**Background**
A planetary-robotics laboratory is studying a small sample-fetching helicopter that also drives on wheels. It needs a four-wheeled mobility prototype that drives on Earth as the aircraft would on Mars, without flying. The laboratory has a modest workshop and will repair the rover in an outdoor test yard.

**Goals**
- Load the ground as the 2.3 kg aircraft does on Mars, within 10 %.
- Carry its centre of gravity at least 220 mm above the ground.
- Take a further 100 g of payload near the top.
- Turn on the spot, and drive at 50 mm/s or more.
- Climb, cross and stand on 20° slopes with the payload, also with the power off.
- Keep all four wheels on the ground with one of them on a 20 mm stone.
- Measure each wheel's travel to 2 mm, to show slip.
- Run for two hours at an average of 4 W.

**Constraints**
- Two rovers a year. Cost matters moderately: a middle-priced research tool.
- The aircraft fixes the wheels at 100 mm diameter and 20 mm width, 514 mm apart lengthwise and 528 mm across, within 3 %.
- The transport case holds 700 × 700 × 800 mm.
- At least 30 mm of ground clearance.
- Bumps load a wheel to three times its standing share.
- Dry weather, with sand and dust.
- The supply is 7.4 V. The laboratory's charger gives 8.4 V and 0.75 A through a 3.5 × 1.35 mm plug.
- Tracking cameras follow 12.7 mm reflective balls with M3 threads. Their pattern must show which way the rover faces.
- A hand switch cuts all power. Motor power also stops by radio, and within one second of a lost signal.
- A damaged leg must be exchangeable in the yard with hand tools.

**Design reasoning**

**What Mars weight means here**

The aircraft weighs 2.3 × 3.71 = 8.5 N on Mars, which is 0.87 kg on Earth. I aim for 850 g, or 950 g with payload. A laden wheel then carries 0.95 × 9.81 / 4 = 2.3 N, and 7 N in a bump. Every gram has to earn its place, and much of the mass must sit high.

**Putting the useful mass on top**

Battery, controller, tray and ballast come to about 180 g. On the deck, at 147 mm, they would lower the centre of gravity by 0.18 × 476 / 0.85 = 101 mm, to about 160 mm. That misses 220 mm, and dead weight on a mast would use up the mass budget. So they go into a ball centred 623 mm up, and the centre of gravity comes to about 260 mm, or 305 mm with payload. Half the wheelbase is 257 mm, so the laden rover tips near 40°.

The mast is a 12 × 10 mm carbon fibre tube, 443 mm long. A 3 g bump on a 20° slope pushes the laden top, about 0.35 kg, sideways with 3.5 N. At 0.45 m above the frame's socket that is 1.6 N m, or 18 MPa in the tube. Its clear bore takes the wiring.

**Four wheels on uneven ground**

A rigid chassis would lift a wheel on the stone. A rocker linkage would cure that, but adds pivots that need sealing against sand. I let the shoulders and the frame's arms bend instead. Their estimated rate is 0.27 N/mm at the wheel. Raising one wheel by 20 mm shifts a quarter of that travel's spring force, 0.27 × 20 / 4 = 1.4 N, from wheel to wheel. The unladen share is 2.1 N, so on level ground all four still bear.

The shoulder is PA12. A bump of 7 N acts 249 mm beyond the end of its foot, giving 1.74 N m. The ribbed section there takes about 15 MPa, against a strength near 48 MPa. A plain 3 mm blade would see about 70 MPa further out and break, so a rib runs above it and a keel below.

The legs are 12 × 11 mm carbon tubes, 190 mm long, sloping 24.5° along the diagonals. Vee notches across their ends seat on teeth in both sockets. This sets toe and camber while the epoxy cures, without a jig.

**Turning without steering joints**

Steered wheels would need four more motors, pivots and looms, all low down. Driving the two sides at different speeds needs none. On this nearly square footprint, about 0.7 of each wheel's friction acts fore and aft in a turn on the spot. With a friction coefficient of 1 that is 2.3 × 0.7 × 0.05 = 0.08 N m a wheel.

A laden 20° climb needs 9.3 × sin 20° × 0.05 / 4 = 0.04 N m. Lifting a wheel over the edge of a 20 mm stone needs 2.3 N × 40 mm = 0.09 N m.

A 6 V, 30 rpm micro gear motor gives a steady 0.06 N m. A 17 to 34 tooth spur stage makes that 0.11 N m at the wheel after losses, with 0.25 N m at the current limit. The no-load speed is 15 rpm, or 79 mm/s. At rated torque it falls to 65° a second, or 57 mm/s.

**A drive that fits behind the wheel**

A motor in line with the axle would add its 24 mm to the 28 mm of axle behind the cover's face, and block the axle's end. Beside the axle, the whole housing is 36 mm deep and 22 mm high. The bracket round it clears the ground by 36 mm.

The wheel hangs on its own stub axle, so ground forces stay off the gearhead. Two flanged 6 × 10 × 3 mm bearings stand 11.7 mm apart, and the wheel's middle is 16.9 mm outboard of the outer one. In a bump that bearing carries 7 × 28.6 / 11.7 = 17 N, and a side force of 2.3 N in a turn can add 2.3 × 50 / 11.7 = 10 N. A third small bearing in the cover holds the motor shaft's end and takes more than half of the gear force, which is 15 N at rated torque and 33 N at the current limit.

A magnet in the axle's end faces an encoder with 4096 counts a turn, or 0.08 mm of travel. An encoder on the motor would count gear play as travel.

A felt ring behind the hub, a labyrinth lip and a foam gasket round the socket are there to keep sand out.

**Making two a year**

Tooling can't pay at this volume. Frame, shoulders, brackets, wheels, mast head and cages are laser-sintered PA12, which allows lattices, sockets and clips in one piece. The frame is built flat, so that its arms bend along the layers.

Bearing bores and gear centres need closer fits. The block and cover are milled from 6061 aluminium, and the axle is turned and hobbed from 7075. Each ball half is a cage of thin bars, lined with 0.25 mm polycarbonate film that is cut flat and folded.

Motors, bearings, pinions, tubes, connectors and fasteners are bought.

**Power, wiring and stopping**

Two hours at 4 W need 8 Wh. A two-cell 7.4 V, 1.5 Ah pack holds 11 Wh. The charge jack and the power switch sit under the ball. The switch is pinched off toward the mast, so the rover isn't pushed.

Each drive has two motor and four encoder wires. They run from the ball down the mast to a connector under each arm, then round the shoulder and through the leg. All looms are wired way to way. The finished mast looms pass the 10 mm bore one plug at a time.

Relays short the motors whenever motor power is off. A friction brake on each wheel would add mass low down, so shorted motors and gear friction are meant to do the holding. Shorted motors only slow a roll; standing still is up to the gear friction.

**Building and repairing it**

Each drive is built on the bench, then slid into its bracket and held by four screws. A groove lets it in one way only. Legs are glued, wired and tried before they meet the frame. Mast, head and looms follow, then legs, battery, markers and the ball's halves.

A leg comes off with two screws, one connector and one cable tie. The motor comes out with the axle in place. Six seam screws open the ball to trim the ballast.

**Check against the brief**

- Ground load: 8.3 N, 2 % light, by estimate; to be weighed.
- Centre of gravity: about 260 mm by estimate; to be tested.
- Payload: met. The stud on the tray takes six more 18 g discs.
- Speed: met, 57 mm/s at rated torque. Turning on the spot is within rated torque on firm, level ground; cleats digging into sand may ask more, to be tested.
- Slopes: stability and torque suffice. Grip, and holding with the power off, are to be tested; shorted motors may let it creep. If it does, each drive needs a brake good for 0.04 N m at the wheel before release; the model has none yet.
- 20 mm stone: met on level ground by calculation; the spring rate is to be measured. Missed on a 20° slope, where the highest wheel carries only about 1 N and can lift. Before release a rocker linkage has to take over from the bending shoulders, unless you confirm that level ground is enough. Its pivots and their sand seals, the link that holds the mast midway between the two sides, and the mass all this adds low down have still to be worked out. The model still has the bending shoulders and no rocker linkage.
- Wheel travel: 0.08 mm a count. The magnet's centring adds error, so 2 mm is to be tested.
- Two hours: enough energy at 4 W; the average draw is to be tested.
- Wheel size and positions: met as built. The legs sag about 8 mm at rest and spread the wheels by several millimetres, which should stay within 3 %; to be measured.
- Case: met, 614 × 548 × 706 mm.
- Clearance: met standing on level ground, 36 mm unloaded and about 35 mm under load. Not shown in a bump, when the bracket tips with its leg: an estimated 32 mm is too close to the 30 mm limit. A bump on a 20° slope can bring it to about 30 mm, with nothing in hand, so both are to be tested. If either falls short, the legs must be made stiffer, which takes the rocker linkage.
- Bumps: at 7 N the shoulder holds with a factor of about three on the plain section. On a 20° slope the lowest laden wheel can take about 10 N, which it still holds. Its sharp corners have less in hand, so they are to be tested.
- Dust: to be tested.
- Supply: met. Charger: the plug fits, but a diode in the charge line leaves the pack a little short of full, so the two-hour run is to be tested that way.
- Tracking: met. Five balls in an uneven pattern and a blue tape at the front show the heading. From straight above, the electronics' ball hides two of them, and the other three still show it.
- Stops: the switch is met. The radio stop and the half-second signal limit need firmware that is still to be written.
- Leg exchange: met.
- Cost: not costed.

design.py (build123d, millimetres) builds the pieces and their assembly, and ends with product, the parts list, where each made piece names the folder of its shop programs. Its other words: bodies: what moves as one, the first standing still; joins: how the copies of a body hold; joints: a tree, each at 0 in the pose drawn; holds_by: the pair that keeps a setting, or hand, or load; flexible: thin and springy; couples: gears, screws, belts and cables; rolls: how it runs on the floor; cables: drawn only; order: each copy with the way it comes from, and how far; show: about six seconds of the product at work; along: threaded on before the wire is fixed; in_place: wound, tied or threaded where it sits; yearly: how many are made in a year; spec: the ratings, loads, sizes and flows of such a product; drives: what moves each axis; tools: tool points with their payload; tolerances: datums, sizes and fits that matter, by piece. Part 1 of 2:

FILE: design.py
"""Four-wheeled planetary mobility prototype: a skid-steered stand-in for a small sample-fetching helicopter."""

import math

from build123d import *


# ---- Layout
WHEELBASE, TRACK = 514, 528
DECK_Z, SPHERE_Z = 147, 623
CORNERS = {"front left": (1, 1), "front right": (1, -1), "rear right": (-1, -1), "rear left": (-1, 1)}
PLAY = 0.2  # a side, round printed pieces
M2_CLEAR, M3_CLEAR = 2.4, 3.4
M2_INSERT, M3_INSERT, M4_INSERT = 3, 4, 5  # holes for heat-set inserts
M2_WASHER, M3_WASHER = (5, 2.2, 0.3), (7, 3.2, 0.5)  # ISO 7089
SEAT = Align.CENTER, Align.CENTER, Align.MIN
HANG = Align.CENTER, Align.CENTER, Align.MAX

# ---- Wheel
WHEEL_D, WHEEL_W = 100, 20
RIM_D, RIM_T = 92, 1.6
CLEATS, CLEAT_T = 22, 1.8
LATTICE, SPOKE_W, SPOKE_T = 30, 2.2, 3.2  # side of the web's triangles, and its bars
HUB_D, HUB_T = 22, 4
HUB_GAP, WEB_IN = 1, 5  # from gear cover to web, and from the rim's inboard edge to the web
HUB_CIRCLE, HUB_SCREWS, PILOT_D = 10.5, 3, 6
FELT_D, FELT_T, FELT_GAP, LIP_H = 19, 2, 1.5, 0.5  # dust ring as cut and as squeezed, and labyrinth lip
AXLE_Z = 49.65  # each wheel rests on two cleats
WHEEL_TURN = {"front left": 12, "front right": 0, "rear right": 2, "rear left": 6}  # in cleats

# ---- Frame: z = 0 is the deck's top
DECK, DECK_T = 165, 3
EDGE_W, UPSTAND_W, UPSTAND_H = 4.5, 1.5, 3
ARM_W, ARM_R = 25, 108
BAR_W, BRACE_W, BRACE_AT = 4, 2.2, 80
PAD, SIDE_PAD = 16, 12
RIB_T, RIB_WAIST, RIB_FOOT = 2.4, 16, 4
RIB_TOP = (9, 45), (50, 20), (92, 9)  # radius and height of the ribs' sweep
BLOCK_H = 9
KEEL_H, KEEL_R = 4, 20  # under the arms
SHELF_L, SHELF_W, SHELF_T = 11, 17.6, 6.5
TONGUE_L, TONGUE_W, FOOT_T = 10, 12, 6.5  # tongue and foot are one slab
FOOT_KEY = 1.3  # a vee under tongue and foot, which the screws draw into its groove
FOOT_SCREWS = (5.5, -4.8), (5.5, 4.8)
LINK_R, LINK_L, LINK_W, LINK_H, LINK_MATED = 48, 11.2, 4.2, 9.5, 12  # in-line connector under each arm, PicoBlade, six ways
LINK_Z = -DECK_T - KEEL_H - LINK_W / 2
JAW_L, JAW_T, JAW_BARB = 6, 1.5, 0.35  # the clip that holds it
LINK_STOP = 1.4  # its end stops catch the housings' upper edges, and the row of wires passes under them

# ---- Legs
TUBE_D, LEG_BORE, LEG_L, LEG_SLOPE = 12, 11, 190, 24.5
SOCKET_D, SOCKET_BORE, WIRE_BORE = 15, 12.3, 10  # the bore leaves 0.15 a side for epoxy
LAND_D, LAND_W, LANDS = 12.05, 2, 3  # lands in each socket hold the tube straight while it cures
NOTCH_W, NOTCH_L, END_GAP = 4, 3, 0.3  # a vee across each end of the tube seats on two teeth, and sets toe and camber
MOUTH_R, MOUTH_Z = 176, 138.6  # where a leg leaves its shoulder
SHOULDER_SOCKET, SHOULDER_DEPTH, BRACKET_DEPTH = 32, 23, 18
BLADE_W, BLADE_T, BLADE_RIB, RIB_CREST = 16, 3, 3.4, 11.5
HAUNCH_L, FLARE_L, FLARE_W, FLARE_T = 16, 12, 9, 2.5  # the foot runs out into the blade, and the rib flares into the socket

# ---- Mast: its bore is clear from end to end, for the looms and their plugs
MAST_BORE, MAST_L, MAST_Z = 10, 443, 135
BOSS_D, MAST_SEAT, STOP_BORE, STOP_T = 17, 12.2, 10.4, 2
PIN_Z, PIN_SEAT, PIN_BOSS, PIN_HOLE = (180, 566), 10.3, 7.6, 3.1  # short screws clock the mast, and end within its wall
CLAMP_Z, CLAMP_H, CLAMP_W, CLAMP_OFF = (139.5, 555), 7, 15, 9  # a slit band grips each end, with its screw beside the tube
CLAMP_TURN, SLIT_W, BAND_CUT = (90, 0), 2, 1

# ---- Markers
BALL_D, BALL_FLAT, MARKER_BASE_H = 12.7, 5.6, 4.4
SIDE_MARKER_R = 72.8
TAPE_T = 0.2

# ---- Sphere: two geodesic half cages about x, each lined with a faceted film
NODE_R, CAGE_BAR, CAGE_DEPTH = 82.5, 1.8, 2.6
RINGS = (2.5, 12, 0), (24.5, 12, 15), (49, 12, 0), (74, 6, 0)  # distance from the seam, nodes, first angle
FLANGE_R, FLANGE_T = 83.2, 2.7
LIP_W, LIP_L = 1.1, 1.2  # centres the halves and keeps sand out
SKIN_R, SKIN_T, SKIN_GAP = NODE_R - CAGE_DEPTH - 0.1, 0.25, 0.4  # wall, glue line and the gap round the neck
SKIN_SLIT, SKIN_RELIEF = 0.3, 2.4  # the film's edges meet behind bars, and its folds end in holes behind the nodes
SEAM_R, SEAM_BOSS, SEAM_SEAT, SEAM_TAB = 80.5, 6, 4, (-7, 13)
SEAM_SCREWS = [pair + k for pair in (0, 120, 240) for k in (-15, 15)]  # midway between nodes, where head and key clear the bars
NECK_D, NECK_L, NECK_Z, NECK_H = 20, 18, -86, 10  # oblong neck under the sphere, with the switch at one end and the charge jack at the other
BEAD, BEAD_Z, BEAD_H = 1.3, -84, 2.5

# ---- Inside the sphere, from its centre
TRAY_T, TRAY_W, TRAY_TOP = 3, 74, 56
STAY_R, STAY_W, STAY_TIP, STAY_ANGLE, STAY_RIB = 81.3, 7, 4, 60, 9  # two stays tie the tray into the seam
BOARD_W, BOARD_H, BOARD_R, BOARD_T, BOARD_X, BOARD_Z = 70, 62, 3, 1.6, 7.5, 10
BOARD_HOLES = [(u, v) for u in (-31, 31) for v in (-27, 27)]
DRIVE_SOCKETS = {"front left": (21, -25), "front right": (-21, -25), "rear right": (-7, -25), "rear left": (7, -25)}
POWER_SOCKETS = {"battery": (30.5, 10.5), "panel": (30.5, -2.6)}
BATTERY_L, BATTERY_W, BATTERY_T, BATTERY_Z = 70, 35, 15, 8
FOAM_T, FOAM_GAP = 3, 2  # the battery's pad as cut, and as the straps squeeze it
FOAM_PAD = BATTERY_L - 2, BATTERY_W - 3, 3
STRAP_W, STRAP_T, STRAP_AT = 10, 1.2, 21
BALLAST_D, BALLAST_T, BALLAST_HOLE, BALLASTS = 44, 1.5, 4.5, 2
STUD_L, STUD_DEPTH, STUD_BOSS = 25, 7, 11  # the stud takes six more discs, the 100 g of payload
PANEL_T = 2.5
JACK_NECK, JACK_FLATS, JACK_LEN, JACK_FLANGE, JACK_FLANGE_H = 8, 7.3, 12, 10.2, 1.5  # DC barrel socket 3.5 x 1.35
JACK_MOUTH, JACK_DEEP, JACK_PIN, JACK_PANEL, JACK_NUT, JACK_NUT_H = 3.9, 9, 1.3, 2, 10, 2
JACK_TAGS, JACK_TAG = [[0, 0], [0, -2.6], [0, 2.6]], [1.6, 0.3, 5]  # centre pin, sleeve, switch

# ---- Drive: z runs outboard along the axle from the gear cover's face, the motor lies at -x
CASE_H, CASE_X0, CASE_R = 22, -25, 1.5
CASE_X1 = CASE_H / 2
KEY_D = 4.2  # a groove down the motor's end takes the bracket's rib, so the drive goes in one way only
MODULE, PINION_TEETH, GEAR_TEETH, BACKLASH = 0.5, 17, 34, 0.05  # greased
MOTOR_X = -MODULE * (PINION_TEETH + GEAR_TEETH) / 2
COVER_T, GEAR_DEPTH, BLOCK_T, FLOOR_T, CAP_L, CAP_WALL = 10, 5.3, 13.5, 1.5, 12.7, 1
MOTOR_Z = -COVER_T - FLOOR_T
BLOCK_Z = -COVER_T - BLOCK_T
CAP_Z = BLOCK_Z - CAP_L
GEAR_Z, GEAR_W, PINION_Z, PINION_W, GEAR_ROOM = -9, 3.4, -9.4, 4, 0.4
AXLE_BOSS, AXLE_HOLE, AXLE_COLLAR, PILOT_H = 15, 15.6, 7.2, 2.5
BEARING_D, BEARING_BORE, BEARING_W, BEARING_FLANGE, BEARING_FLANGE_T = 10, 6, 3, 11.2, 0.6  # MF106-2RS, one from each side of the block
OUTER_D, OUTER_W, OUTER_RELIEF, RELIEF_DEPTH = 8, 3, 6, 0.7  # MR83-ZZ in the cover, on the motor shaft's end
OUTER_SEAT, OUTER_Z = OUTER_D + 0.02, GEAR_DEPTH - COVER_T  # its retaining compound cures with the cover on, so that it lines up with the gearhead
PINION_SHIM, AXLE_SHIM = (6, 3.05, 0.5), (8, 6.05, 0.5)  # the axle's is picked at assembly, for 0.05 to 0.15 of end play
COLLAR_Z, SHIM_Z = BEARING_FLANGE_T - COVER_T, BLOCK_Z - BEARING_FLANGE_T - AXLE_SHIM[2]
CLIP_GROOVE, CLIP_SLOT, CLIP_T, END_PLAY = 5.7, 0.8, 0.7, 0.15  # DIN 471 6 x 0.7
CLIP_Z = SHIM_Z - END_PLAY - CLIP_T  # the groove's far wall
AXLE_END, MAGNET_D, MAGNET_H, MAGNET_BORE = -27.8, 4, 2, 4.05  # 2 mm off the sensor, for about 40 mT
WINDOW_L, WINDOW_W, WINDOW_R = 11.6, 13.6, 2.1  # the motor's pocket
DOWELS, DOWEL_D, DOWEL_L, DOWEL_DEPTH, DOWEL_DRILL = ((-22.5, 8.5), (8.5, 8.5)), 2.5, 6, 3.5, 2.3
DOWEL_TIGHT, DOWEL_SLIP, DOWEL_SLOT = DOWEL_D - 0.02, DOWEL_D + 0.03, 0.5  # reamed in the block; the cover has one hole and one slot
DOWEL_REACH = DOWEL_L - DOWEL_DEPTH + 0.5
COVER_SCREWS, COVER_SINK, COVER_NOTCH = ((MOTOR_X, -8.7), (MOTOR_X, 8.7)), 2.2, 4.4
CASE_SCREWS = [(x, y) for x in (8, -22) for y in (-8, 8)]
SENSOR_SCREWS = (-4, -6.7), (-4, 6.7)
TAP_DEPTH, TAP_DRILL, TAP_DRILL_DEPTH = 5.5, 1.6, 7
SENSOR_T, SENSOR_GAP, SENSOR_X0, SENSOR_HALF, SENSOR_CUT = 1, 8, -6.4, 9, 5  # encoder board
SENSOR_Z = BLOCK_Z - SENSOR_GAP - SENSOR_T
POST_D, POST_BORE = 3.5, 2.2  # the encoder board's spacers, clear of the turning circlip
SENSOR_SOCKET_X, MOTOR_PADS = 3.5, ((-4.6, 1.8), (-4.6, -1.8))
MOTOR_W, MOTOR_H, MOTOR_GEARS, MOTOR_CAN, MOTOR_APART, MOTOR_BOSS = 12, 10, 9, 15, 9, 4  # N20
MOTOR_SCREWS = (MOTOR_X, -MOTOR_APART / 2), (MOTOR_X, MOTOR_APART / 2)  # clear of the axle's gear, so the motor comes out with the axle in place
SHAFT_D, SHAFT_FLAT, SHAFT_L, SHAFT_PLAY = 3, 2.5, 10, 0.02
MOTOR_HOLE, MOTOR_SINK, BOSS_HOLE = 1.8, 3.6, 4.2  # the two sunk screws centre the motor
MOTOR_OHMS, MOTOR_AMPS, SHUNT_OHMS = 15, 0.25, 2  # the bridges chop at 0.5 V across the shunt
GH_L, GH_W, GH_H, GH_MATED = 10.75, 4.25, 4.05, 7.3  # JST GH, six ways
GASKET_T, GASKET_GAP, GASKET_OUT, GASKET_IN = 3, 2.2, 1.8, 0.4  # foam round the drive's socket, as cut and as squeezed
XH_PITCH, XH_ENDS, XH_W, XH_H, XH_MATED = 2.5, 2.4, 5.75, 7, 9.8  # JST XH
BATTERY_WAYS, PANEL_WAYS = 3, 4

# ---- Wheel bracket
SLEEVE_WALL, SLEEVE_FRONT, BACK_WALL, BACK_BOSS = 1.6, -11, 1.8, 3
BLISTER_X, BLISTER_L, BLISTER_W, BLISTER_H, BLISTER_WALL = -9.5, 14, 11.6, 3.3, 1.2  # room for the motor's terminals
TRUSS_NODE, TRUSS_D, TRUSS_BLEND = (-9, -23, 17), 3.4, 6
SADDLE_H, SADDLE_TURN = 5.5, -30  # a bar over the node takes the loom's tie

# ---- Looms and their ties
PAIR_D, QUAD_D, LOOM_APART, LEAD_D, SUPPLY_D = 1.6, 2, 1.85, 0.7, 1.5  # two and four wires of 0.8 mm, twisted
PLUG_OFF = 2  # from a drive plug's middle, the motor pair toward way 1 and the encoder wires toward way 6
LANE_R = 2.6  # the circle on which the eight lie in the mast
TIE_W, TIE_T, TIE_HEAD = 2.5, 1, (5, 4.7, 3.6)
TIE_BAR, TIE_OFF, TIE_R = 2, 3.2, 80  # the bar that a loom is tied to, the loom's middle beside it, and its place under an arm
TIE_Z, BUNDLE_TIE_Z = -DECK_T - KEEL_H - TIE_T - 1 - TIE_BAR / 2, -40.5  # under the keel, and in the sphere

DRIVE_AT = Vector(WHEELBASE / 2, (TRACK - WHEEL_W) / 2 + WEB_IN - HUB_GAP, AXLE_Z)
LEG_WAY = Vector(math.cos(math.radians(LEG_SLOPE)), 0, -math.sin(math.radians(LEG_SLOPE)))
LEG_TOP = Vector(MOUTH_R, 0, MOUTH_Z) - LEG_WAY * SHOULDER_DEPTH
MAST_TOP = MAST_Z + MAST_L - SPHERE_Z
BATTERY_X = -TRAY_T / 2 - FOAM_GAP
SADDLE = Pos(Vector(TRUSS_NODE) + Vector(0, 0, SADDLE_H)) * Rot(0, 0, SADDLE_TURN)


def polar(radius, degrees):
    return radius * math.cos(math.radians(degrees)), radius * math.sin(math.radians(degrees))


def bar(a, b, width):
    """A flat bar with round ends from a to b, for a sketch."""
    a, b = Vector(a), Vector(b)
    with BuildSketch(mode=Mode.PRIVATE) as strip:
        SlotCenterPoint((a + b) / 2, b, width)
    return strip.sketch


def strut(a, b, d_a, d_b):
    """A round strut from a to b, tapered or straight."""
    way = Vector(b) - Vector(a)
    plane = Plane(a, z_dir=way)
    return Solid.make_cylinder(d_a / 2, way.length, plane) if d_a == d_b else Solid.make_cone(d_a / 2, d_b / 2, way.length, plane)


def teeth(count):
    """Involute spur gear outline, 20 degrees, with a tooth on +x."""
    pitch = MODULE * count / 2
    base, root, tip = pitch * math.cos(math.radians(20)), pitch - 1.25 * MODULE, pitch + MODULE
    involute = lambda r: math.degrees(math.tan(math.acos(base / r)) - math.acos(base / r))
    half = lambda r: math.degrees((math.pi * MODULE / 2 - BACKLASH) / 2 / pitch) + involute(pitch) - involute(r)
    radii = [base + (tip - base) * (k / 4) ** 1.5 for k in range(5)]
    step = 360 / count
    with BuildSketch(mode=Mode.PRIVATE) as outline:
        with BuildLine():
            for at in (k * step for k in range(count)):
                for side in (-1, 1):
                    Line(polar(root, at + side * half(base)), polar(base, at + side * half(base)))
                    Spline(*[polar(r, at + side * half(r)) for r in radii])
                ThreePointArc(*[polar(tip, at + side * half(tip)) for side in (-1, 0, 1)])
                ThreePointArc(polar(root, at + half(base)), polar(root, at + step / 2), polar(root, at + step - half(base)))
        make_face()
    return outline.sketch


def case_outline(grow=0, keyed=True):
    """The drive's section, shared by cover, block, cap and the bracket's sleeve."""
    with BuildSketch(mode=Mode.PRIVATE) as outline:
        with Locations(((CASE_X0 + CASE_X1) / 2, 0)):
            RectangleRounded(CASE_X1 - CASE_X0 + 2 * grow, CASE_H + 2 * grow, max(CASE_R + grow, 0.5))
        if keyed:
            with Locations((CASE_X0, 0)):
                Circle(KEY_D / 2 - grow, mode=Mode.SUBTRACT)
    return outline.sketch


def neck_outline(grow=0):
    return bar((0, -NECK_L), (0, NECK_L), NECK_D + 2 * grow)


def stay_tips(grow=0):
    """Where the tray's two stays end in the sphere's seam, for a sketch on the YZ plane."""
    with BuildSketch(mode=Mode.PRIVATE) as tips:
        half = [(-2 * STAY_W, STAY_W / 2 + grow), (-STAY_W, STAY_W / 2 + grow), (0, STAY_TIP / 2 + grow)]
        with PolarLocations(STAY_R + grow, 2, 90 - STAY_ANGLE, 2 * STAY_ANGLE, endpoint=True):
            Polygon(*[(r, -side) for r, side in half], *reversed(half), align=None)
    return tips.sketch


def clamp_place(k):
    """The band at the mast's lower (0) or upper (1) end: x runs through its slit, y along its screw."""
    return Pos(0, 0, CLAMP_Z[k]) * Rot(0, 0, CLAMP_TURN[k])


def pin_place(k):
    return Pos(0, -PIN_SEAT, PIN_Z[k]) * Rot(90, 0, 0)


def mast_socket(k, origin, end, mouth):
    """Clamp band, clocking boss, bore and lead-in for one end of the mast, in the part being built, whose origin is so high."""
    way, down = 1 if mouth > end else -1, Pos(0, 0, -origin)
    with Locations(down * pin_place(k)):
        Cylinder(PIN_BOSS / 2, PIN_SEAT, align=HANG)
        Cylinder(M3_INSERT / 2, PIN_SEAT, align=HANG, mode=Mode.SUBTRACT)
    with Locations(down * clamp_place(k)):
        Box(CLAMP_OFF, CLAMP_W, CLAMP_H, align=(Align.MIN, Align.CENTER, Align.CENTER))
        with Locations(Location((CLAMP_OFF, 0, 0), (90, 0, 0))):
            Cylinder(CLAMP_H / 2, CLAMP_W)
            Cylinder(M3_CLEAR / 2, CLAMP_W, mode=Mode.SUBTRACT)
            Cylinder(M3_INSERT / 2, CLAMP_W / 2, align=HANG, mode=Mode.SUBTRACT)
        Box(BOSS_D, SLIT_W, CLAMP_H, align=(Align.MIN, Align.CENTER, Align.CENTER), mode=Mode.SUBTRACT)
        with Locations(*[(0, 0, side * (CLAMP_H + BAND_CUT) / 2) for side in (-1, 1)]):
            Box(BOSS_D, BOSS_D + 1, BAND_CUT, align=(Align.MIN, Align.CENTER, Align.CENTER), mode=Mode.SUBTRACT)
    add(strut((0, 0, end), (0, 0, mouth), MAST_SEAT, MAST_SEAT), mode=Mode.SUBTRACT)
    add(strut((0, 0, mouth - way * 0.5), (0, 0, mouth), MAST_SEAT, MAST_SEAT + 1), mode=Mode.SUBTRACT)


def notch(grow=0):
    """The vee across a leg tube's end, along x; z runs into the tube."""
    with BuildPart(mode=Mode.PRIVATE) as vee:
        with BuildSketch(Plane.YZ):
            half = NOTCH_W / 2 * (1 + grow / NOTCH_L)
            Polygon((-half, -grow), (half, -grow), (0, NOTCH_L), align=None)
        extrude(amount=SOCKET_D / 2, both=True)
    return vee.part


def leg_room(end, way, depth):
    """What a socket leaves free for a leg tube that ends at end and runs along way; the teeth stand at the two sides."""
    with BuildPart(mode=Mode.PRIVATE) as room:
        with BuildSketch(Plane.XY.offset(-END_GAP)):
            Circle(SOCKET_BORE / 2)
            with PolarLocations(TUBE_D / 2, LANDS, 90):
                Rectangle(2, LAND_W, mode=Mode.SUBTRACT)
            Circle(LAND_D / 2)
        extrude(amount=END_GAP + depth)
        with Locations((0, 0, depth)):
            Cone(TUBE_D / 2 - 0.1, SOCKET_BORE / 2 + 0.4, 0.8, align=HANG)
        add(notch(END_GAP), mode=Mode.SUBTRACT)
    return Plane(end, x_dir=Vector(0, 0, 1).cross(way), z_dir=way) * room.part


def foot_key(start, end):
    """The vee under a shoulder's tongue and foot, between two places along x."""
    with BuildPart(mode=Mode.PRIVATE) as vee:
        with BuildSketch(Plane.YZ.offset(start)):
            Polygon((-FOOT_KEY, 0), (0, -FOOT_KEY), (FOOT_KEY, 0), align=None)
        extrude(amount=end - start)
    return vee.part


def tie_bar():
    """A gap in a rib along x, and a round bar across it for a cable tie, in the part being built."""
    Box(TIE_W + 1, RIB_T + 1, TIE_BAR + 2 * (TIE_T + 1), mode=Mode.SUBTRACT)
    Cylinder(TIE_BAR / 2, TIE_W + 4, rotation=(0, 90, 0))


def make_frame():
    arms = PolarLocations(0, 4, 45)
    top, end = RIB_TOP[0][1], MAST_Z - DECK_Z
    with BuildPart() as crown:  # four ribs that sweep up to the mast
        with BuildSketch() as star:
            for angle in (45, -45):
                Rectangle(2 * (ARM_R - PAD + 2), RIB_T, rotation=angle)
            fillet(star.vertices().sort_by_distance((0, 0, 0))[:4], RIB_WAIST)
        extrude(amount=top)
        with BuildSketch(Plane.XZ):
            with BuildLine():
                ThreePointArc(*RIB_TOP)
                Polyline(RIB_TOP[2], (RIB_TOP[2][0], BLOCK_H - 0.5), (ARM_R, BLOCK_H - 0.5), (ARM_R, 0), (0, 0), (0, top), RIB_TOP[0])
            make_face()
        revolve(axis=Axis.Z, mode=Mode.INTERSECT)
    with BuildSketch() as plan:
        Rectangle(DECK, DECK)
        Rectangle(2 * ARM_R, 2 * ARM_R, rotation=45, mode=Mode.INTERSECT)
    with BuildSketch() as windows:
        Rectangle(DECK - 2 * EDGE_W, DECK - 2 * EDGE_W)
        for angle in (0, 90):
            Rectangle(2 * DECK, ARM_W, rotation=angle + 45, mode=Mode.SUBTRACT)
            Rectangle(DECK, BAR_W, rotation=angle, mode=Mode.SUBTRACT)
        with PolarLocations(BRACE_AT / math.sqrt(2), 4, 45):
            Rectangle(BRACE_W, DECK, mode=Mode.SUBTRACT)
        with PolarLocations((DECK - SIDE_PAD) / 2, 4):
            Rectangle(SIDE_PAD, PAD, mode=Mode.SUBTRACT)
        fillet([v for v in windows.vertices() if min(abs(v.X), abs(v.Y)) > PAD or math.hypot(v.X, v.Y) < 2 * PAD], 1.2)
    with BuildPart() as block:  # corner block, with the shelf that a shoulder stands on
        for z, length, width in ((-1, PAD + 4, ARM_W - 1), (BLOCK_H, PAD, PAD)):
            with BuildSketch(Plane.XY.offset(z)):
                with Locations((ARM_R - length / 2, 0)):
                    Rectangle(length, width)
        loft()
        with Locations((ARM_R - PAD, 0, 0)):
            Box(PAD + SHELF_L, SHELF_W, SHELF_T, align=(Align.MIN, Align.CENTER, Align.MAX))
        with Locations((KEEL_R, 0, -DECK_T)):
            Box(ARM_R - PAD - KEEL_R, RIB_T, KEEL_H, align=(Align.MIN, Align.CENTER, Align.MAX))
        with Locations((TIE_R, 0, TIE_Z)):
            Box(TIE_W + 5, RIB_T, TIE_BAR + 2 * (TIE_T + 1))
            tie_bar()
        with Locations(*[(LINK_R + x, 0, -DECK_T - KEEL_H) for x in (-1 - PLAY, LINK_MATED + 1 + PLAY)]):  # end stops keep the connector mated
            Box(2, RIB_T, LINK_STOP, align=HANG)
        with BuildSketch(Plane.YZ.offset(LINK_R + LINK_MATED - JAW_L - 1)):  # and two jaws clip it under the keel
            inside, barb = LINK_L / 2 + 0.1, LINK_Z - LINK_W / 2
            Polygon((inside, -DECK_T), (inside, barb), (LINK_L / 2 - JAW_BARB, barb - 0.15), (inside + 0.3, barb - 1.6), (inside + JAW_T, barb - 1.6), (inside + JAW_T, -DECK_T), align=None)
            mirror(about=Plane.YZ)
        extrude(amount=JAW_L, dir=(1, 0, 0))
    with BuildPart() as sockets:  # what a shoulder's tongue, key and inserts go into
        with Locations((ARM_R + 1, 0, 0)):
            Box(TONGUE_L + 1.5, TONGUE_W + 2 * PLAY, FOOT_T + PLAY, align=(Align.MAX, Align.CENTER, Align.MIN))
        add(foot_key(ARM_R - TONGUE_L - 0.5, ARM_R + SHELF_L))
        with Locations(*[(ARM_R + x, y, 0) for x, y in FOOT_SCREWS]):
            Cylinder(M3_INSERT / 2, SHELF_T, align=HANG)
    with BuildPart() as frame:
        extrude(plan.sketch, -DECK_T)
        add(crown.part)
        feet = [e for e in frame.edges() if abs(e.center().Z) < 0.01 and max(abs(e.center().X), abs(e.center().Y)) < DECK / 3]
        fillet(feet, RIB_FOOT)
        extrude(windows.sketch, -DECK_T, mode=Mode.SUBTRACT)
        with BuildSketch():
            add(plan.sketch)
            Rectangle(DECK - 2 * UPSTAND_W, DECK - 2 * UPSTAND_W, mode=Mode.SUBTRACT)
        extrude(amount=UPSTAND_H)
        with arms:
            add(block.part)
            add(sockets.part, mode=Mode.SUBTRACT)
        with Locations((0, 0, end - STOP_T)):
            Cylinder(BOSS_D / 2, top - end + STOP_T, align=SEAT)
            Cylinder(STOP_BORE / 2, STOP_T, align=SEAT, mode=Mode.SUBTRACT)
        fillet(frame.edges().filter_by(GeomType.CIRCLE).group_by(Axis.Z)[0], 0.7 * STOP_T)  # the looms leave over a round edge
        mast_socket(0, DECK_Z, end, top)
    return frame.part


def make_shoulder():
    """x runs outward from the frame's corner block, z = 0 is the deck's top. Blade and frame arm are the leg's spring, 0.27 N/mm at the wheel."""
    mouth = Vector(MOUTH_R - ARM_R, 0, MOUTH_Z - DECK_Z)
    back = mouth - LEG_WAY * SHOULDER_SOCKET
    up = Vector(-LEG_WAY.Z, 0, LEG_WAY.X) * (SOCKET_D / 2 - 0.4)
    crest, heel = back + up + LEG_WAY * 2, back - up + LEG_WAY * 8
    with BuildPart() as shoulder:
        with BuildSketch():
            half = [(-TONGUE_L, TONGUE_W / 2), (0, TONGUE_W / 2), (0, BLADE_W / 2), (SHELF_L, BLADE_W / 2), (back.X + 4, SOCKET_D / 2 - 0.5)]
            Polygon(*[(x, -y) for x, y in half], *reversed(half), align=None)
        extrude(amount=FOOT_T)
        with BuildSketch(Plane.XZ):  # tongue and foot keep their full depth past the screws
            Polygon((SHELF_L, FOOT_T), (SHELF_L + HAUNCH_L, BLADE_T), (mouth.X, BLADE_T), (mouth.X, FOOT_T), align=None)
        extrude(amount=BLADE_W, both=True, mode=Mode.SUBTRACT)
        chamfer(shoulder.faces().sort_by(Axis.X)[0].edges(), 0.6)
        add(foot_key(1 - TONGUE_L, SHELF_L + 5))
        with BuildSketch(Plane.XZ):  # rib above the blade, keel below
            Polygon((0, 0), (SHELF_L + 0.5, 0), (SHELF_L + 8, -3), (heel.X, heel.Z), (crest.X, crest.Z), (SHELF_L, RIB_CREST), (SHELF_L / 2, RIB_CREST), (0, BLOCK_H), align=None)
        rib = extrude(amount=BLADE_RIB / 2, both=True, mode=Mode.PRIVATE)
        add(strut(back, mouth, SOCKET_D, SOCKET_D))
        for x, width, depth in ((SHELF_L + 6, BLADE_RIB + 1, 1), (back.X + 3, SOCKET_D - 2, 3.6)):  # a belly blends the keel into the socket
            with BuildSketch(Plane.YZ.offset(x)):
                Ellipse(width / 2, depth)
                split(bisect_by=Plane.XZ, keep=Keep.TOP)
        loft()
        add(strut(back + LEG_WAY * 0.01, mouth, WIRE_BORE, WIRE_BORE) - Solid.make_box(back.X + 4, 20, 20, Plane((0, -10, BLADE_T - 20))), mode=Mode.SUBTRACT)
        add(strut(back - LEG_WAY * 2, mouth, WIRE_BORE, WIRE_BORE) & Solid.make_box(80, 20, 20, Plane((0, -10, BLADE_T))), mode=Mode.SUBTRACT)
        add(rib)
        with BuildSketch(Plane(crest, x_dir=crest - Vector(SHELF_L, 0, RIB_CREST), z_dir=(crest - Vector(SHELF_L, 0, RIB_CREST)).cross(Vector(0, 1, 0)))):
            with BuildLine():
                for side in (-1, 1):
                    TangentArc((-FLARE_L, side * BLADE_RIB / 2), (-1, side * FLARE_W / 2), tangent=(1, 0))
                Line((-FLARE_L, -BLADE_RIB / 2), (-FLARE_L, BLADE_RIB / 2))
                Line((-1, -FLARE_W / 2), (-1, FLARE_W / 2))
            make_face()
        add(extrude(amount=-FLARE_T, dir=(0, 0, 1), mode=Mode.PRIVATE) & strut(back - LEG_WAY * 2 * FLARE_L, mouth, SOCKET_D - 0.2, SOCKET_D - 0.2))
        add(strut(back + LEG_WAY * 2, mouth, WIRE_BORE, WIRE_BORE), mode=Mode.SUBTRACT)
        add(leg_room(mouth - LEG_WAY * SHOULDER_DEPTH, LEG_WAY, SHOULDER_DEPTH), mode=Mode.SUBTRACT)
        with Locations(*FOOT_SCREWS):
            Cylinder(M3_CLEAR / 2, FOOT_T, align=SEAT, mode=Mode.SUBTRACT)
    return shoulder.part


def make_bracket_a():
    """Front left and rear right. The origin is the drive's; y runs outboard, z up."""
    section = lambda z: Plane((0, z, 0), x_dir=(1, 0, 0), z_dir=(0, 1, 0))
    way = LEG_WAY.rotate(Axis.Z, 45)
    floor = (LEG_TOP + LEG_WAY * LEG_L).rotate(Axis.Z, 45) - DRIVE_AT
    mouth, heart = floor - way * BRACKET_DEPTH, floor - way * 8
    half, back = CASE_H / 2 + PLAY + SLEEVE_WALL, CAP_Z - BACK_WALL
    inner, outer, near, far = CASE_X0 - 0.6, CASE_X1 + 0.4, back + 1.5, SLEEVE_FRONT - 2
    eaves = [(inner, far, half - 0.8), (outer, far, half - 0.8), (outer, near, half - 0.8)]
    back_strut = strut(heart, eaves[2], 7, 3.8)
    with BuildPart() as crotch:  # the socket flows into the strut along the back
        add([strut(mouth, floor + way * BRACKET_DEPTH, SOCKET_D, SOCKET_D), back_strut])
        fillet(crotch.edges().filter_by(GeomType.BSPLINE), TRUSS_BLEND)
        split(bisect_by=Plane(floor + way * 1.8, z_dir=way), keep=Keep.BOTTOM)
    with BuildPart() as bracket:
        with BuildSketch(section(back)):
            add(case_outline(PLAY + SLEEVE_WALL, keyed=False))
        extrude(amount=SLEEVE_FRONT - back)
        with BuildSketch(Plane.XY.offset(half)):  # window in the roof, under the wires
            Polygon((inner + 3, near + 5), (TRUSS_NODE[0] - 2, TRUSS_NODE[1]), (inner + 3, far - 2), align=None)
        extrude(amount=-3, mode=Mode.SUBTRACT)
        with BuildSketch(Plane.XY.offset(-half)):  # sand falls out through the floor
            for y in (near + 3, far - 2):
                Polygon((inner + 7, y), (outer - 7, y), ((inner + outer) / 2, (near + far) / 2 + math.copysign(2, y - TRUSS_NODE[1])), align=None)
        extrude(amount=3, both=True, mode=Mode.SUBTRACT)
        add(crotch.part)
        add(strut(heart, eaves[0], 12, 4.6))
        add(back_strut)
        add(strut(heart, TRUSS_NODE, 7, 3.8))
        add(strut(heart, (inner, near, -4), 11, 3))
        for corner in eaves:
            add(strut(TRUSS_NODE, corner, TRUSS_D, TRUSS_D))
        extrude(Face(Wire.make_polygon([TRUSS_NODE, *eaves[1:]])), 0.6, both=True)  # the truss's outer bay is closed
        with Locations(*eaves, TRUSS_NODE):
            Sphere(2.5)
        with Locations(SADDLE):
            Box(TIE_W + 4, RIB_T, SADDLE_H + 1, align=HANG)
            tie_bar()
        with BuildSketch(section(back)):  # blister over the motor's terminals
            with Locations((BLISTER_X, 0)):
                RectangleRounded(BLISTER_L + 2 * BLISTER_WALL, BLISTER_W + 2 * BLISTER_WALL, 3)
        extrude(amount=BACK_WALL - BLISTER_H - BLISTER_WALL)
        with BuildSketch(section(back)):
            with Locations(*CASE_SCREWS):
                Circle(2.4)
        extrude(amount=BACK_WALL - BACK_BOSS)
        with BuildSketch(section(CAP_Z)):
            add(case_outline(PLAY))
        extrude(amount=-CAP_Z, mode=Mode.SUBTRACT)
        for z, grow in ((SLEEVE_FRONT - 0.5, PLAY), (SLEEVE_FRONT, PLAY + 0.5)):  # lead-in
            with BuildSketch(section(z)):
                add(case_outline(grow))
        loft(mode=Mode.SUBTRACT)
        with BuildSketch(section(CAP_Z)):
            with Locations((BLISTER_X, 0)):
                RectangleRounded(BLISTER_L, BLISTER_W, 3 - BLISTER_WALL)
        extrude(amount=-BLISTER_H, mode=Mode.SUBTRACT)
        with BuildSketch(section(CAP_Z)):
            with Locations((SENSOR_SOCKET_X, 0)):
                Rectangle(GH_W + 1.4, GH_L + 1)
                Rectangle(GH_W + 2, 6, align=(Align.MIN, Align.CENTER))  # a fingernail reaches the plug's latch
            with Locations(*CASE_SCREWS):
                Circle(M2_CLEAR / 2)
        extrude(amount=-6, mode=Mode.SUBTRACT)
        with BuildSketch(section(CAP_Z - BACK_BOSS)):  # room for the screw heads
            with Locations(*CASE_SCREWS):
                Circle(2.2)
        extrude(amount=-12, mode=Mode.SUBTRACT)
        add(strut(mouth - way * 3, mouth, SOCKET_BORE, SOCKET_BORE), mode=Mode.SUBTRACT)
        add(leg_room(floor, -way, BRACKET_DEPTH), mode=Mode.SUBTRACT)
        add(strut(floor - way * NOTCH_L, floor + way * 6, WIRE_BORE, WIRE_BORE), mode=Mode.SUBTRACT)
    return bracket.part


def make_bracket_b():
    """Front right and rear left."""
    other = make_bracket_a()
    with BuildPart() as bracket:
        add(other)
        mirror(about=Plane.YZ, mode=Mode.REPLACE)
    return bracket.part


def make_wheel():
    """z runs outboard from the face that seats on the axle."""
    near, far = LATTICE / math.sqrt(3), 2 * LATTICE / math.sqrt(3)
    with BuildPart() as wheel:
        with BuildSketch(Plane.XY.offset(-WEB_IN)):
            Circle(RIM_D / 2)
            with PolarLocations(RIM_D / 2, CLEATS):
                Rectangle(WHEEL_D - RIM_D, CLEAT_T)
            Circle(RIM_D / 2 - RIM_T, mode=Mode.SUBTRACT)
        extrude(amount=WHEEL_W)
        with BuildSketch():  # a web of triangles about the hub
            for across in (-near / 2, far):
                with PolarLocations(across, 3, 60 if across > 0 else 0):
                    Rectangle(SPOKE_W, RIM_D)
            with PolarLocations(near, 3):
                Rectangle(SPOKE_W, 2 * LATTICE + SPOKE_W)
            with PolarLocations(far, 3, 60):
                Rectangle(LATTICE, SPOKE_W, align=(Align.MIN, Align.CENTER))
            Circle(RIM_D / 2 - RIM_T / 2, mode=Mode.INTERSECT)
        extrude(amount=SPOKE_T)
        with Locations((0, 0, -LIP_H)):
            Cylinder(HUB_D / 2, HUB_T + LIP_H, align=SEAT)
        Cylinder(FELT_D / 2 + 0.3, LIP_H, align=HANG, mode=Mode.SUBTRACT)
        add(sleeve(FELT_D + 0.6, AXLE_BOSS - 2 * PLAY, FELT_GAP - HUB_GAP), mode=Mode.SUBTRACT)
        Cylinder(PILOT_D / 2 + PLAY, HUB_T, align=SEAT, mode=Mode.SUBTRACT)
        with PolarLocations(HUB_CIRCLE / 2, HUB_SCREWS):
            Cylinder(M2_CLEAR / 2, HUB_T, align=SEAT, mode=Mode.SUBTRACT)
    return wheel.part


def make_bearing_block():
    """z = 0 is the face that the cover lies on. One bore takes both wheel bearings, and the motor is screwed to the floor of its pocket."""
    with BuildPart() as block:
        with BuildSketch():
            add(case_outline())
            Circle(BEARING_D / 2, mode=Mode.SUBTRACT)
        extrude(amount=-BLOCK_T)
        chamfer([e for e in block.edges().filter_by(GeomType.CIRCLE) if abs(e.radius - BEARING_D / 2) < 0.01], 0.2)
        with BuildSketch(Plane.XY.offset(-FLOOR_T)):
            with Locations((MOTOR_X, 0)):
                RectangleRounded(WINDOW_L, WINDOW_W, WINDOW_R)
        extrude(amount=-BLOCK_T, mode=Mode.SUBTRACT)
        with Locations((MOTOR_X, 0)):
            Hole(BOSS_HOLE / 2)
        with Locations(*MOTOR_SCREWS):
            CounterSinkHole(MOTOR_HOLE / 2, MOTOR_SINK / 2, 2 * FLOOR_T, counter_sink_angle=90)
        with Locations(*DOWELS):
            Cylinder(DOWEL_TIGHT / 2, DOWEL_DEPTH, align=HANG, mode=Mode.SUBTRACT)
            Cylinder(DOWEL_DRILL / 2, DOWEL_DEPTH + 1, align=HANG, mode=Mode.SUBTRACT)
        with Locations(*COVER_SCREWS, *[Location((x, y, -BLOCK_T), (180, 0, 0)) for x, y in (*CASE_SCREWS, *SENSOR_SCREWS)]):
            Cylinder(1, TAP_DEPTH, align=HANG, mode=Mode.SUBTRACT)
            Cylinder(TAP_DRILL / 2, TAP_DRILL_DEPTH, align=HANG, mode=Mode.SUBTRACT)
    return block.part


def gear_room(count):
    return MODULE * (count / 2 + 1) + GEAR_ROOM


def make_gear_cover():
    """Shuts the gears in, and carries the bearing on the end of the motor's shaft."""
    with BuildPart() as cover:
        extrude(case_outline(keyed=False), -COVER_T)
        with BuildSketch(Plane.XY.offset(-COVER_T)):
            Circle(gear_room(GEAR_TEETH))
            with Locations((MOTOR_X, 0)):
                Circle(gear_room(PINION_TEETH))
        extrude(amount=GEAR_DEPTH, mode=Mode.SUBTRACT)
        Cylinder(AXLE_HOLE / 2, COVER_T, align=HANG, mode=Mode.SUBTRACT)
        with Locations((MOTOR_X, 0, OUTER_Z)):
            Cylinder(OUTER_SEAT / 2, OUTER_W, align=SEAT, mode=Mode.SUBTRACT)
            Cone(OUTER_SEAT / 2 + 0.3, OUTER_SEAT / 2, 0.3, align=SEAT, mode=Mode.SUBTRACT)
            Cylinder(OUTER_RELIEF / 2, OUTER_W + RELIEF_DEPTH, align=SEAT, mode=Mode.SUBTRACT)
        for x, y in COVER_SCREWS:  # sunk, to pass under the spokes
            extrude(bar((x, y), (x, 2 * y), COVER_NOTCH), -COVER_SINK, mode=Mode.SUBTRACT)
        with Locations(*COVER_SCREWS):
            Cylinder(M2_CLEAR / 2, COVER_T, align=HANG, mode=Mode.SUBTRACT)
        with Locations((*DOWELS[0], -COVER_T)):
            Cylinder(DOWEL_SLIP / 2, DOWEL_REACH, align=SEAT, mode=Mode.SUBTRACT)
            Cylinder(DOWEL_DRILL / 2, DOWEL_REACH + 1, align=SEAT, mode=Mode.SUBTRACT)
        with BuildSketch(Plane.XY.offset(-COVER_T)):
            with Locations(DOWELS[1]):
                SlotCenterToCenter(DOWEL_SLOT, DOWEL_SLIP)
        extrude(amount=DOWEL_REACH, mode=Mode.SUBTRACT)
    return cover.part


def make_encoder_cap():
    """z = 0 lies on the bearing block."""
    with BuildPart() as cap:
        extrude(case_outline(), -CAP_L)
        with BuildSketch():
            add(case_outline(-1.2))
            with Locations(*[(x + math.copysign(1, x), y + math.copysign(1, y)) for x, y in CASE_SCREWS]):
                RectangleRounded(6.6, 6.6, 2.3, mode=Mode.SUBTRACT)
        extrude(amount=CAP_WALL - CAP_L, mode=Mode.SUBTRACT)
        with BuildSketch(Plane.XY.offset(-CAP_L)):  # the gasket's seat
            with Locations((SENSOR_SOCKET_X, 0)):
                SlotOverall(GH_L + 2 * GASKET_OUT + 1, GH_W + 2 * GASKET_OUT + 1, rotation=90)
        extrude(amount=SENSOR_Z - GASKET_GAP - CAP_Z)
        with BuildSketch():
            with Locations((MOTOR_X, 0)):
                RectangleRounded(MOTOR_H + 1, MOTOR_W + 1, 3)
            with Locations((MOTOR_PADS[0][0] - 1, 0)):
                Rectangle(6, 7)
            with Locations((SENSOR_SOCKET_X, 0)):
                RectangleRounded(GH_W + 1, GH_L + 1, 0.8)
            with Locations(*CASE_SCREWS):
                Circle(M2_CLEAR / 2)
        extrude(amount=-CAP_L, mode=Mode.SUBTRACT)
    return cap.part


def axle_profile():
    """Radius and z of the turned blank, from the wheel's pilot to the magnet's end."""
    tip, pilot, top, journal = MODULE * (GEAR_TEETH / 2 + 1), PILOT_D / 2, HUB_GAP + PILOT_H, BEARING_BORE / 2
    return [(pilot - 0.4, top), (pilot, top - 0.4), (pilot, HUB_GAP), (AXLE_BOSS / 2 - 0.3, HUB_GAP), (AXLE_BOSS / 2, HUB_GAP - 0.3), (AXLE_BOSS / 2, GEAR_Z + GEAR_W),
            (tip, GEAR_Z + GEAR_W), (tip, GEAR_Z), (AXLE_COLLAR / 2, GEAR_Z), (AXLE_COLLAR / 2, COLLAR_Z), (journal, COLLAR_Z), (journal, AXLE_END + 0.3), (journal - 0.3, AXLE_END)]


def make_axle():
    """Stub axle, wheel flange and final gear in one."""
    profile = axle_profile()
    with BuildPart() as axle:
        with BuildSketch(Plane.XZ):
            Polygon((0, profile[0][1]), *[(min(r, AXLE_BOSS / 2), z) for r, z in profile if (r, z) != profile[6]], (0, AXLE_END), align=None)
            with Locations((CLIP_GROOVE / 2, CLIP_Z)):
                Rectangle(1, CLIP_SLOT, align=(Align.MIN, Align.MIN), mode=Mode.SUBTRACT)
        revolve(axis=Axis.Z)
        with BuildSketch(Plane.XY.offset(GEAR_Z)):
            add(teeth(GEAR_TEETH))
        extrude(amount=GEAR_W)
        with Locations((0, 0, AXLE_END)):
            Cylinder(MAGNET_BORE / 2, MAGNET_H, align=SEAT, mode=Mode.SUBTRACT)
        with Locations((0, 0, HUB_GAP)), PolarLocations(HUB_CIRCLE / 2, HUB_SCREWS):
            Cylinder(1, TAP_DEPTH, align=HANG, mode=Mode.SUBTRACT)
            Cylinder(TAP_DRILL / 2, TAP_DRILL_DEPTH, align=HANG, mode=Mode.SUBTRACT)
    return axle.part


def sleeve(outside, bore, length):
    with BuildPart() as ring:
        with BuildSketch():
            Circle(outside / 2)
            Circle(bore / 2, mode=Mode.SUBTRACT)
        extrude(amount=length)
    return ring.part


def make_dust_ring():
    """Drawn as cut; it turns with the wheel and rubs on the gear cover."""
    return sleeve(FELT_D, AXLE_BOSS, FELT_T)


def make_socket_gasket():
    """Drawn as cut; it hugs the drive's socket, and shuts the cap's opening against dust."""
    with BuildPart() as gasket:
        with BuildSketch():
            SlotOverall(GH_L + 2 * GASKET_OUT, GH_W + 2 * GASKET_OUT)
            RectangleRounded(GH_L - 2 * GASKET_IN, GH_W - 2 * GASKET_IN, GASKET_IN, mode=Mode.SUBTRACT)
        extrude(amount=GASKET_T)
    return gasket.part


def make_ballast_disc():
    return sleeve(BALLAST_D, BALLAST_HOLE, BALLAST_T)


def make_marker_base():
    with BuildPart() as base:
        with BuildSketch():
            RectangleRounded(PAD, PAD, 2.5)
        extrude(amount=2)
        with Locations((0, 0, 2)):
            Cone(PAD / 2 - 1, 4, MARKER_BASE_H - 2, align=SEAT)
        with Locations(Rotation(180, 0, 0)):
            CounterSinkHole(M3_CLEAR / 2, 3.46, counter_sink_angle=90)
    return base.part


def facets(side, radius):
    """The triangles of one half cage; the rear half's polar cap is turned by one node."""
    def ring(x, count, first):
        first += 30 * (side < 0 and count == 6)
        return [seam_point(math.sqrt(NODE_R**2 - x**2), first + k * 360 / count, side * x) * (radius / NODE_R) for k in range(count)]

    a, b, c, d = (ring(*row) for row in RINGS)
    shift, pole, triangles = side < 0, Vector(side * radius, 0, 0), []
    for k in range(12):
        triangles += [(a[k - 1], a[k], b[k - 1]), (b[k - 1], a[k], b[k]), (b[k - 1], b[k], c[k]), (c[k - 1], b[k - 1], c[k])]
    for k in range(6):
        j = 2 * k + shift
        triangles += [(c[j - 1], c[j], d[k]), (c[j - 2], c[j - 1], d[k - 1]), (d[k - 1], c[j - 1], d[k]), (d[k - 1], d[k], pole)]
    return triangles, a


def seam_point(radius, degrees, x=0):
    """About the sphere's x axis, from the top toward -y."""
    z, y = polar(radius, degrees)
    return Vector(x, -y, z)


def dome(side, radius, skirt=0):
    """A faceted half ball; skirt carries its rim on past the seam."""
    triangles, rim = facets(side, radius)
    foot = [p - Vector(side * skirt, 0, 0) for p in rim]
    walls = [(rim[k - 1], rim[k], foot[k], foot[k - 1]) for k in range(len(rim)) if skirt]
    return Solid(Shell([Face(Wire.make_polygon(corners)) for corners in (*triangles, *walls, foot)])).fix()


def opening(a, b, c):
    """The room between the three bars of one triangle."""
    weights = (b - c).length, (c - a).length, (a - b).length
    centre = (a * weights[0] + b * weights[1] + c * weights[2]) / sum(weights)
    share = 1 - CAGE_BAR / 2 / ((b - a).cross(c - a).length / sum(weights))
    return Solid.make_loft([Wire.make_polygon([(centre + (p - centre) * share) * f for p in (a, b, c)]) for f in (0.9, 1.05)], ruled=True)


def half_cage(side):
    across = Plane((0, 0, 0), x_dir=(0, 0, 1), z_dir=(1, 0, 0))
    screws, inside = [polar(SEAM_R, angle) for angle in SEAM_SCREWS], NODE_R - CAGE_DEPTH
    with BuildPart() as collar:
        with BuildSketch(Plane.XY.offset(NECK_Z)):
            add(neck_outline(3.2))
        extrude(amount=2 * NECK_H)
        split(bisect_by=Plane.YZ, keep=Keep.TOP if side > 0 else Keep.BOTTOM)
    with BuildPart() as cage:
        add(dome(side, NODE_R))
        add([opening(*corners) for corners in facets(side, NODE_R)[0]], mode=Mode.SUBTRACT)
        with BuildSketch(across):
            RegularPolygon(FLANGE_R, RINGS[0][1])
        extrude(amount=side * FLANGE_T)
        with BuildSketch(across):
            with Locations(*screws):
                Circle(SEAM_BOSS / 2)
            if side < 0:  # a tab stiffens the flange beside each screw
                for angle in SEAM_SCREWS:
                    add(bar(*[Vector(SEAM_R - 1.4, along).rotate(Axis.Z, angle) for along in SEAM_TAB], 3.2))
        extrude(amount=side * SEAM_SEAT)
        add(collar.part)
        with BuildSketch(across):  # the front half's lip, and its rebate in the rear half
            RegularPolygon(inside + LIP_W + PLAY * (side < 0), RINGS[0][1])
        extrude(amount=-LIP_L - PLAY * (side < 0), mode=Mode.ADD if side > 0 else Mode.SUBTRACT)
        add(dome(side, inside, skirt=2 * FLANGE_T), mode=Mode.SUBTRACT)
        with BuildSketch(Plane.XY.offset(NECK_Z)):
            add(neck_outline(PLAY))
        extrude(amount=2 * NECK_H, mode=Mode.SUBTRACT)
        with BuildSketch(Plane.XY.offset(BEAD_Z + BEAD_H)):
            add(neck_outline(BEAD + PLAY))
        extrude(amount=-BEAD_H - 2 * PLAY, mode=Mode.SUBTRACT)
        extrude(Plane.YZ * stay_tips(PLAY), TRAY_T / 2 + PLAY, both=True, mode=Mode.SUBTRACT)
        with BuildSketch(across):
            with Locations(*screws):
                Circle((M2_CLEAR if side < 0 else M2_INSERT) / 2)
        extrude(amount=side * SEAM_SEAT, mode=Mode.SUBTRACT)
    return cage.part


def make_front_cage():
    return half_cage(1)


def make_rear_cage():
    return half_cage(-1)


def net(side, radius):
    """The facets from the pole outward, each with the number of the one that it is folded from."""
    triangles = sorted(facets(side, radius)[0], key=lambda corners: -round(abs(sum(p.X for p in corners)), 3))
    return [(corners, next((k for k, other in enumerate(triangles[:n]) if sum(p in other for p in corners) == 2), None)) for n, corners in enumerate(triangles)]


def slits(side, radius):
    """The edges where two facets meet without a fold."""
    folded = net(side, radius)
    pairs = [[p for p in corners if p in other] for n, (corners, parent) in enumerate(folded) for k, (other, _) in enumerate(folded[:n]) if k != parent]
    return [ends for ends in pairs if len(ends) == 2]


def skin_notch():
    """Where the neck passes through the film."""
    with BuildPart(mode=Mode.PRIVATE) as room:
        with BuildSketch(Plane.XY.offset(NECK_Z)) as plan:
            Rectangle(NECK_D + 2 * SKIN_GAP, 2 * NECK_L + NECK_D + 2 * SKIN_GAP)
            chamfer(plan.vertices(), 6)
        extrude(amount=2.5 * NECK_H)
    return room.part


def half_skin(side):
    """Frosted film, cut flat in one piece, folded to the cage's facets and glued behind every bar."""
    nodes = {tuple(round(v, 3) for v in p): p for corners in facets(side, SKIN_R)[0] for p in corners}
    with BuildPart() as skin:
        add(dome(side, SKIN_R))
        add(dome(side, SKIN_R - SKIN_T, skirt=1), mode=Mode.SUBTRACT)
        add([strut(p * 0.98, p * 1.01, SKIN_RELIEF, SKIN_RELIEF) for p in nodes.values()], mode=Mode.SUBTRACT)
        for a, b in slits(side, SKIN_R):
            extrude(Face(Wire.make_polygon([a * 0.98, b * 0.98, b * 1.01, a * 1.01])), SKIN_SLIT / 2, both=True, mode=Mode.SUBTRACT)
        add(skin_notch(), mode=Mode.SUBTRACT)
    return skin.part


def make_front_skin():
    return half_skin(1)


def make_rear_skin():
    return half_skin(-1)

def make_mast_head():
    """Neck, mast socket and upright tray: board in front, battery behind. The origin is the sphere's centre."""
    half, low, high = TRAY_W / 2, BOARD_Z - BOARD_H / 2, BOARD_Z + BOARD_H / 2
    ledge, roof = BATTERY_Z - BATTERY_W / 2, BATTERY_Z + BATTERY_W / 2
    stay = Vector(*polar(STAY_R - STAY_W, 90 - STAY_ANGLE))
    beside = Vector(*polar(STAY_W / 2, -STAY_ANGLE))
    with BuildPart() as head:
        with BuildSketch(Plane.XY.offset(NECK_Z)):
            add(neck_outline())
        extrude(amount=NECK_H)
        with BuildSketch(Plane.XY.offset(BEAD_Z)):
            add(neck_outline(BEAD))
        extrude(amount=BEAD_H)
        with Locations((0, 0, NECK_Z)):
            Cylinder(BOSS_D / 2, ledge - NECK_Z, align=SEAT)
        with Locations((TRAY_T / 2, 0, MAST_TOP + 1.5)):  # open to the front, for the wires
            Box(BOSS_D, BOSS_D, SKIN_R, align=(Align.MIN, Align.CENTER, Align.MIN), mode=Mode.SUBTRACT)
        with BuildSketch(Plane.YZ):
            edge = [(8, MAST_TOP - 7), (13, MAST_TOP - 2), (13, low - 8), (half, low), (half, roof), *[(p.X, p.Y) for p in (stay + beside, stay - beside)], (half, high), (5, TRAY_TOP - 2)]
            Polygon(*edge, *[(-y, z) for y, z in reversed(edge)], align=None)
            add(stay_tips())
            with Locations(*[(side * STRAP_AT, z) for side in (-1, 1) for z in (ledge - STRAP_T / 2 - 0.3, roof + STRAP_T / 2 + 0.3)]):
                Rectangle(STRAP_W + 1, STRAP_T + 0.6, mode=Mode.SUBTRACT)
            with Locations(*[(side * (BOSS_D / 2 + TIE_T / 2), BUNDLE_TIE_Z) for side in (-1, 1)]):
                Rectangle(TIE_T + 1, TIE_W + 0.5, mode=Mode.SUBTRACT)
            with Locations((0, BATTERY_Z)):
                RectangleRounded(22, 22, 4, mode=Mode.SUBTRACT)
        extrude(amount=TRAY_T / 2, both=True)
        with BuildSketch(Plane.XY.offset(stay.Y)):  # a rib from stay to stay
            Polygon((0, -stay.X), (0, stay.X), (-STAY_RIB, STUD_BOSS), (-STAY_RIB, -STUD_BOSS), align=None)
        extrude(amount=RIB_T / 2, both=True)
        with Locations((0, 0, ledge)):
            Box(BATTERY_T - BATTERY_X, 26, 2.5, align=(Align.MAX, Align.CENTER, Align.MAX))
        with Locations(*[(0, side * (BATTERY_L / 2 + 1.25), BATTERY_Z) for side in (-1, 1)]):  # end stops
            Box(4 - BATTERY_X, 1.5, 24, align=(Align.MAX, Align.CENTER, Align.CENTER))
        with Locations((0, 0, TRAY_TOP)):
            Cylinder(STUD_BOSS / 2, TRAY_TOP - stay.Y, align=HANG)
            Cylinder(M4_INSERT / 2, STUD_DEPTH + 1, align=HANG, mode=Mode.SUBTRACT)
        with Locations(*[Location((BOARD_X, u, BOARD_Z + v), (0, 90, 0)) for u, v in BOARD_HOLES]):
            Cylinder(3, BOARD_X, align=HANG)
            Cylinder(M2_INSERT / 2, 5.5, align=HANG, mode=Mode.SUBTRACT)
        mast_socket(1, SPHERE_Z, MAST_TOP, NECK_Z)
        with Locations((0, 0, MAST_TOP)):
            Cylinder(STOP_BORE / 2, low - MAST_TOP, align=SEAT, mode=Mode.SUBTRACT)
        with Locations((0, NECK_L, NECK_Z + PANEL_T)):  # pocket and hole for the M6 toggle switch, which throws toward the mast
            Box(8.3, 13.6, NECK_H, align=SEAT, mode=Mode.SUBTRACT)
            Cylinder(3.15, NECK_H, mode=Mode.SUBTRACT)
        with BuildSketch(Plane.XY.offset(NECK_Z + PANEL_T)):  # the charge jack's nut lies captive
            with Locations((0, -NECK_L)):
                RegularPolygon(JACK_NUT / 2 + PLAY, 6, major_radius=False)
        extrude(amount=NECK_H - PANEL_T, mode=Mode.SUBTRACT)
        with Locations((0, -NECK_L, NECK_Z)):
            Cylinder(JACK_NECK / 2 + PLAY, NECK_H, align=SEAT, mode=Mode.SUBTRACT)
    return head.part


def make_battery_pad():
    """Drawn as cut."""
    with BuildPart() as pad:
        with BuildSketch():
            RectangleRounded(*FOAM_PAD)
        extrude(amount=FOAM_T)
    return pad.part


def make_controller_board():
    with BuildPart() as board:
        with BuildSketch():
            RectangleRounded(BOARD_W, BOARD_H, BOARD_R)
            with Locations(*BOARD_HOLES):
                Circle(1.1, mode=Mode.SUBTRACT)
        extrude(amount=BOARD_T)
    return board.part


def sensor_outline():
    edge, cut = SENSOR_HALF, SENSOR_CUT
    return [(SENSOR_X0, -edge), (edge - cut - 1, -edge), (edge, cut - edge + 1), (edge, edge - cut - 1), (edge - cut - 1, edge), (SENSOR_X0, edge)]


def make_encoder_board():
    """The sensor chip sits on top, over the origin; the socket is underneath."""
    with BuildPart() as board:
        with BuildSketch():
            Polygon(*sensor_outline(), align=None)
            with Locations(*SENSOR_SCREWS):
                Circle(1.1, mode=Mode.SUBTRACT)
        extrude(amount=SENSOR_T)
    return board.part


# ---- Bought parts


def make_leg_tube():
    with BuildPart() as tube:
        add(sleeve(TUBE_D, LEG_BORE, LEG_L))
        with Locations(Pos(), Location((0, 0, LEG_L), (180, 0, 0))):
            add(notch(), mode=Mode.SUBTRACT)
    return tube.part


def make_mast():
    with BuildPart() as mast:
        add(sleeve(TUBE_D, MAST_BORE, MAST_L))
        with Locations(*[Pos(0, 0, -MAST_Z) * pin_place(k) for k in (0, 1)]):
            Cylinder(PIN_HOLE / 2, PIN_SEAT, align=HANG, mode=Mode.SUBTRACT)
    return mast.part


def make_gear_motor():
    end = -MOTOR_GEARS - MOTOR_CAN
    with BuildPart() as motor:
        Box(MOTOR_W, MOTOR_H, 1.5, align=HANG)  # front plate
        with Locations((0, 0, 1 - MOTOR_GEARS)):
            Box(MOTOR_W, MOTOR_H, 1, align=HANG)
        with Locations(*[(side * (MOTOR_W / 2 - 1.1), side * (1.1 - MOTOR_H / 2), -0.5) for side in (-1, 1)]):
            Cylinder(1, MOTOR_GEARS - 1, align=HANG)  # posts between the plates
        with Locations((-1.8, -1.8, 0.8 - MOTOR_GEARS)):
            Cylinder(2.9, 3.2, align=SEAT)  # a middle gear
        Cylinder(MOTOR_BOSS / 2, 0.8, align=SEAT)
        Cylinder(SHAFT_D / 2 + 0.03, 4, mode=Mode.SUBTRACT)
        with GridLocations(MOTOR_APART, 0, 2, 1):
            Cylinder(0.8, 4, mode=Mode.SUBTRACT)
        with BuildSketch(Plane.XY.offset(-MOTOR_GEARS)):
            Circle(MOTOR_W / 2)
            Rectangle(MOTOR_W + 1, MOTOR_H, mode=Mode.INTERSECT)
        extrude(amount=-MOTOR_CAN)
        with Locations((0, 0, end)):
            Cylinder(2.5, 1, align=HANG)  # rear bearing
        with Locations((-4, 0, end), (4, 0, end)):
            Box(0.4, 1.8, 3, align=HANG)  # terminals
    return motor.part


def make_gear_motor_shaft():
    with BuildPart() as shaft:
        with Locations((0, 0, -4.5)):
            Cylinder(SHAFT_D / 2, SHAFT_L + 4.5, align=SEAT)
            Cylinder(3.3, 2.8, align=SEAT)  # the gearhead's last gear
        with Locations((0, SHAFT_FLAT - SHAFT_D / 2, 1)):
            Box(SHAFT_D, SHAFT_D, SHAFT_L, align=(Align.CENTER, Align.MIN, Align.MIN), mode=Mode.SUBTRACT)
    return shaft.part


def make_pinion():
    with BuildPart() as pinion:
        extrude(teeth(PINION_TEETH), PINION_W)
        with BuildSketch():  # D bore for the N20's shaft
            Circle(SHAFT_D / 2 + SHAFT_PLAY)
            with Locations((0, SHAFT_FLAT - SHAFT_D / 2 + SHAFT_PLAY)):
                Rectangle(2 * SHAFT_D, SHAFT_D, align=(Align.CENTER, Align.MIN), mode=Mode.SUBTRACT)
        extrude(amount=PINION_W, mode=Mode.SUBTRACT)
    return pinion.part


def inner_ring(outside, bore, width):
    with BuildPart() as ring:
        add(sleeve(outside, bore, width))
        chamfer(ring.edges().filter_by(GeomType.CIRCLE).sort_by(SortBy.RADIUS)[:2], 0.15)
    return ring.part


def outer_ring(outside, shoulder, inner, width, flange=0):
    """A flange lies at z = 0."""
    with BuildPart() as ring:
        add(sleeve(outside, shoulder, width))
        if flange:
            add(sleeve(flange, shoulder, BEARING_FLANGE_T))
        with Locations((0, 0, 0.3)):
            add(sleeve(shoulder, inner + 0.06, width - 0.6))  # balls and seals
    return ring.part


def make_circlip():
    inner, lug, width, across = CLIP_GROOVE / 2, 2.7, 1.3, 1.95
    with BuildPart() as ring:
        with BuildSketch():
            with Locations((0, 0.2 * width)):
                Circle(inner + 0.8 * width)
            with Locations((-across, -0.6 * inner), (across, -0.6 * inner)):
                Rectangle(2.4, inner + lug, align=(Align.CENTER, Align.MAX))
            Circle(inner + lug, mode=Mode.INTERSECT)
            Circle(inner, mode=Mode.SUBTRACT)
            Rectangle(1.5, inner + 2 * lug, align=(Align.CENTER, Align.MAX), mode=Mode.SUBTRACT)
            with Locations((-across, -3.9), (across, -3.9)):
                Circle(0.6, mode=Mode.SUBTRACT)  # for the pliers
        extrude(amount=CLIP_T)
    return ring.part


def pin(d, length):
    with BuildPart() as body:
        Cylinder(d / 2, length, align=SEAT)
        chamfer(body.edges().filter_by(GeomType.CIRCLE), 0.2)
    return body.part


def screw(d, length, head):
    """head: the outline of its half section above the shank, and the key's size and depth."""
    *outline, key, depth = head
    with BuildPart() as body:
        with BuildSketch(Plane.XZ):
            Polygon((0, -length), (0.38 * d, -length), (d / 2, 0.12 * d - length), *outline, (0, outline[-1][1]), align=None)
        revolve(axis=Axis.Z)
        with BuildSketch(Plane.XY.offset(outline[-1][1])):
            RegularPolygon(key / 2, 6, major_radius=False)
        extrude(amount=-depth, mode=Mode.SUBTRACT)
    return body.part


CAP_M2 = (1, 0), (1.9, 0), (1.9, 1.8), (1.75, 2), 1.5, 1.1  # ISO 4762
SET_M4 = (2, -0.4), (1.6, 0), 2, 2.5  # ISO 4026
BUTTON_M3 = (1.5, 0), (2.85, 0), (2.85, 0.25), (2.6, 0.66), (2, 1.25), (1.25, 1.65), 2, 1.1  # ISO 7380
SUNK_M3 = (1.5, -1.86), (3.36, 0), 2, 1.1  # ISO 10642
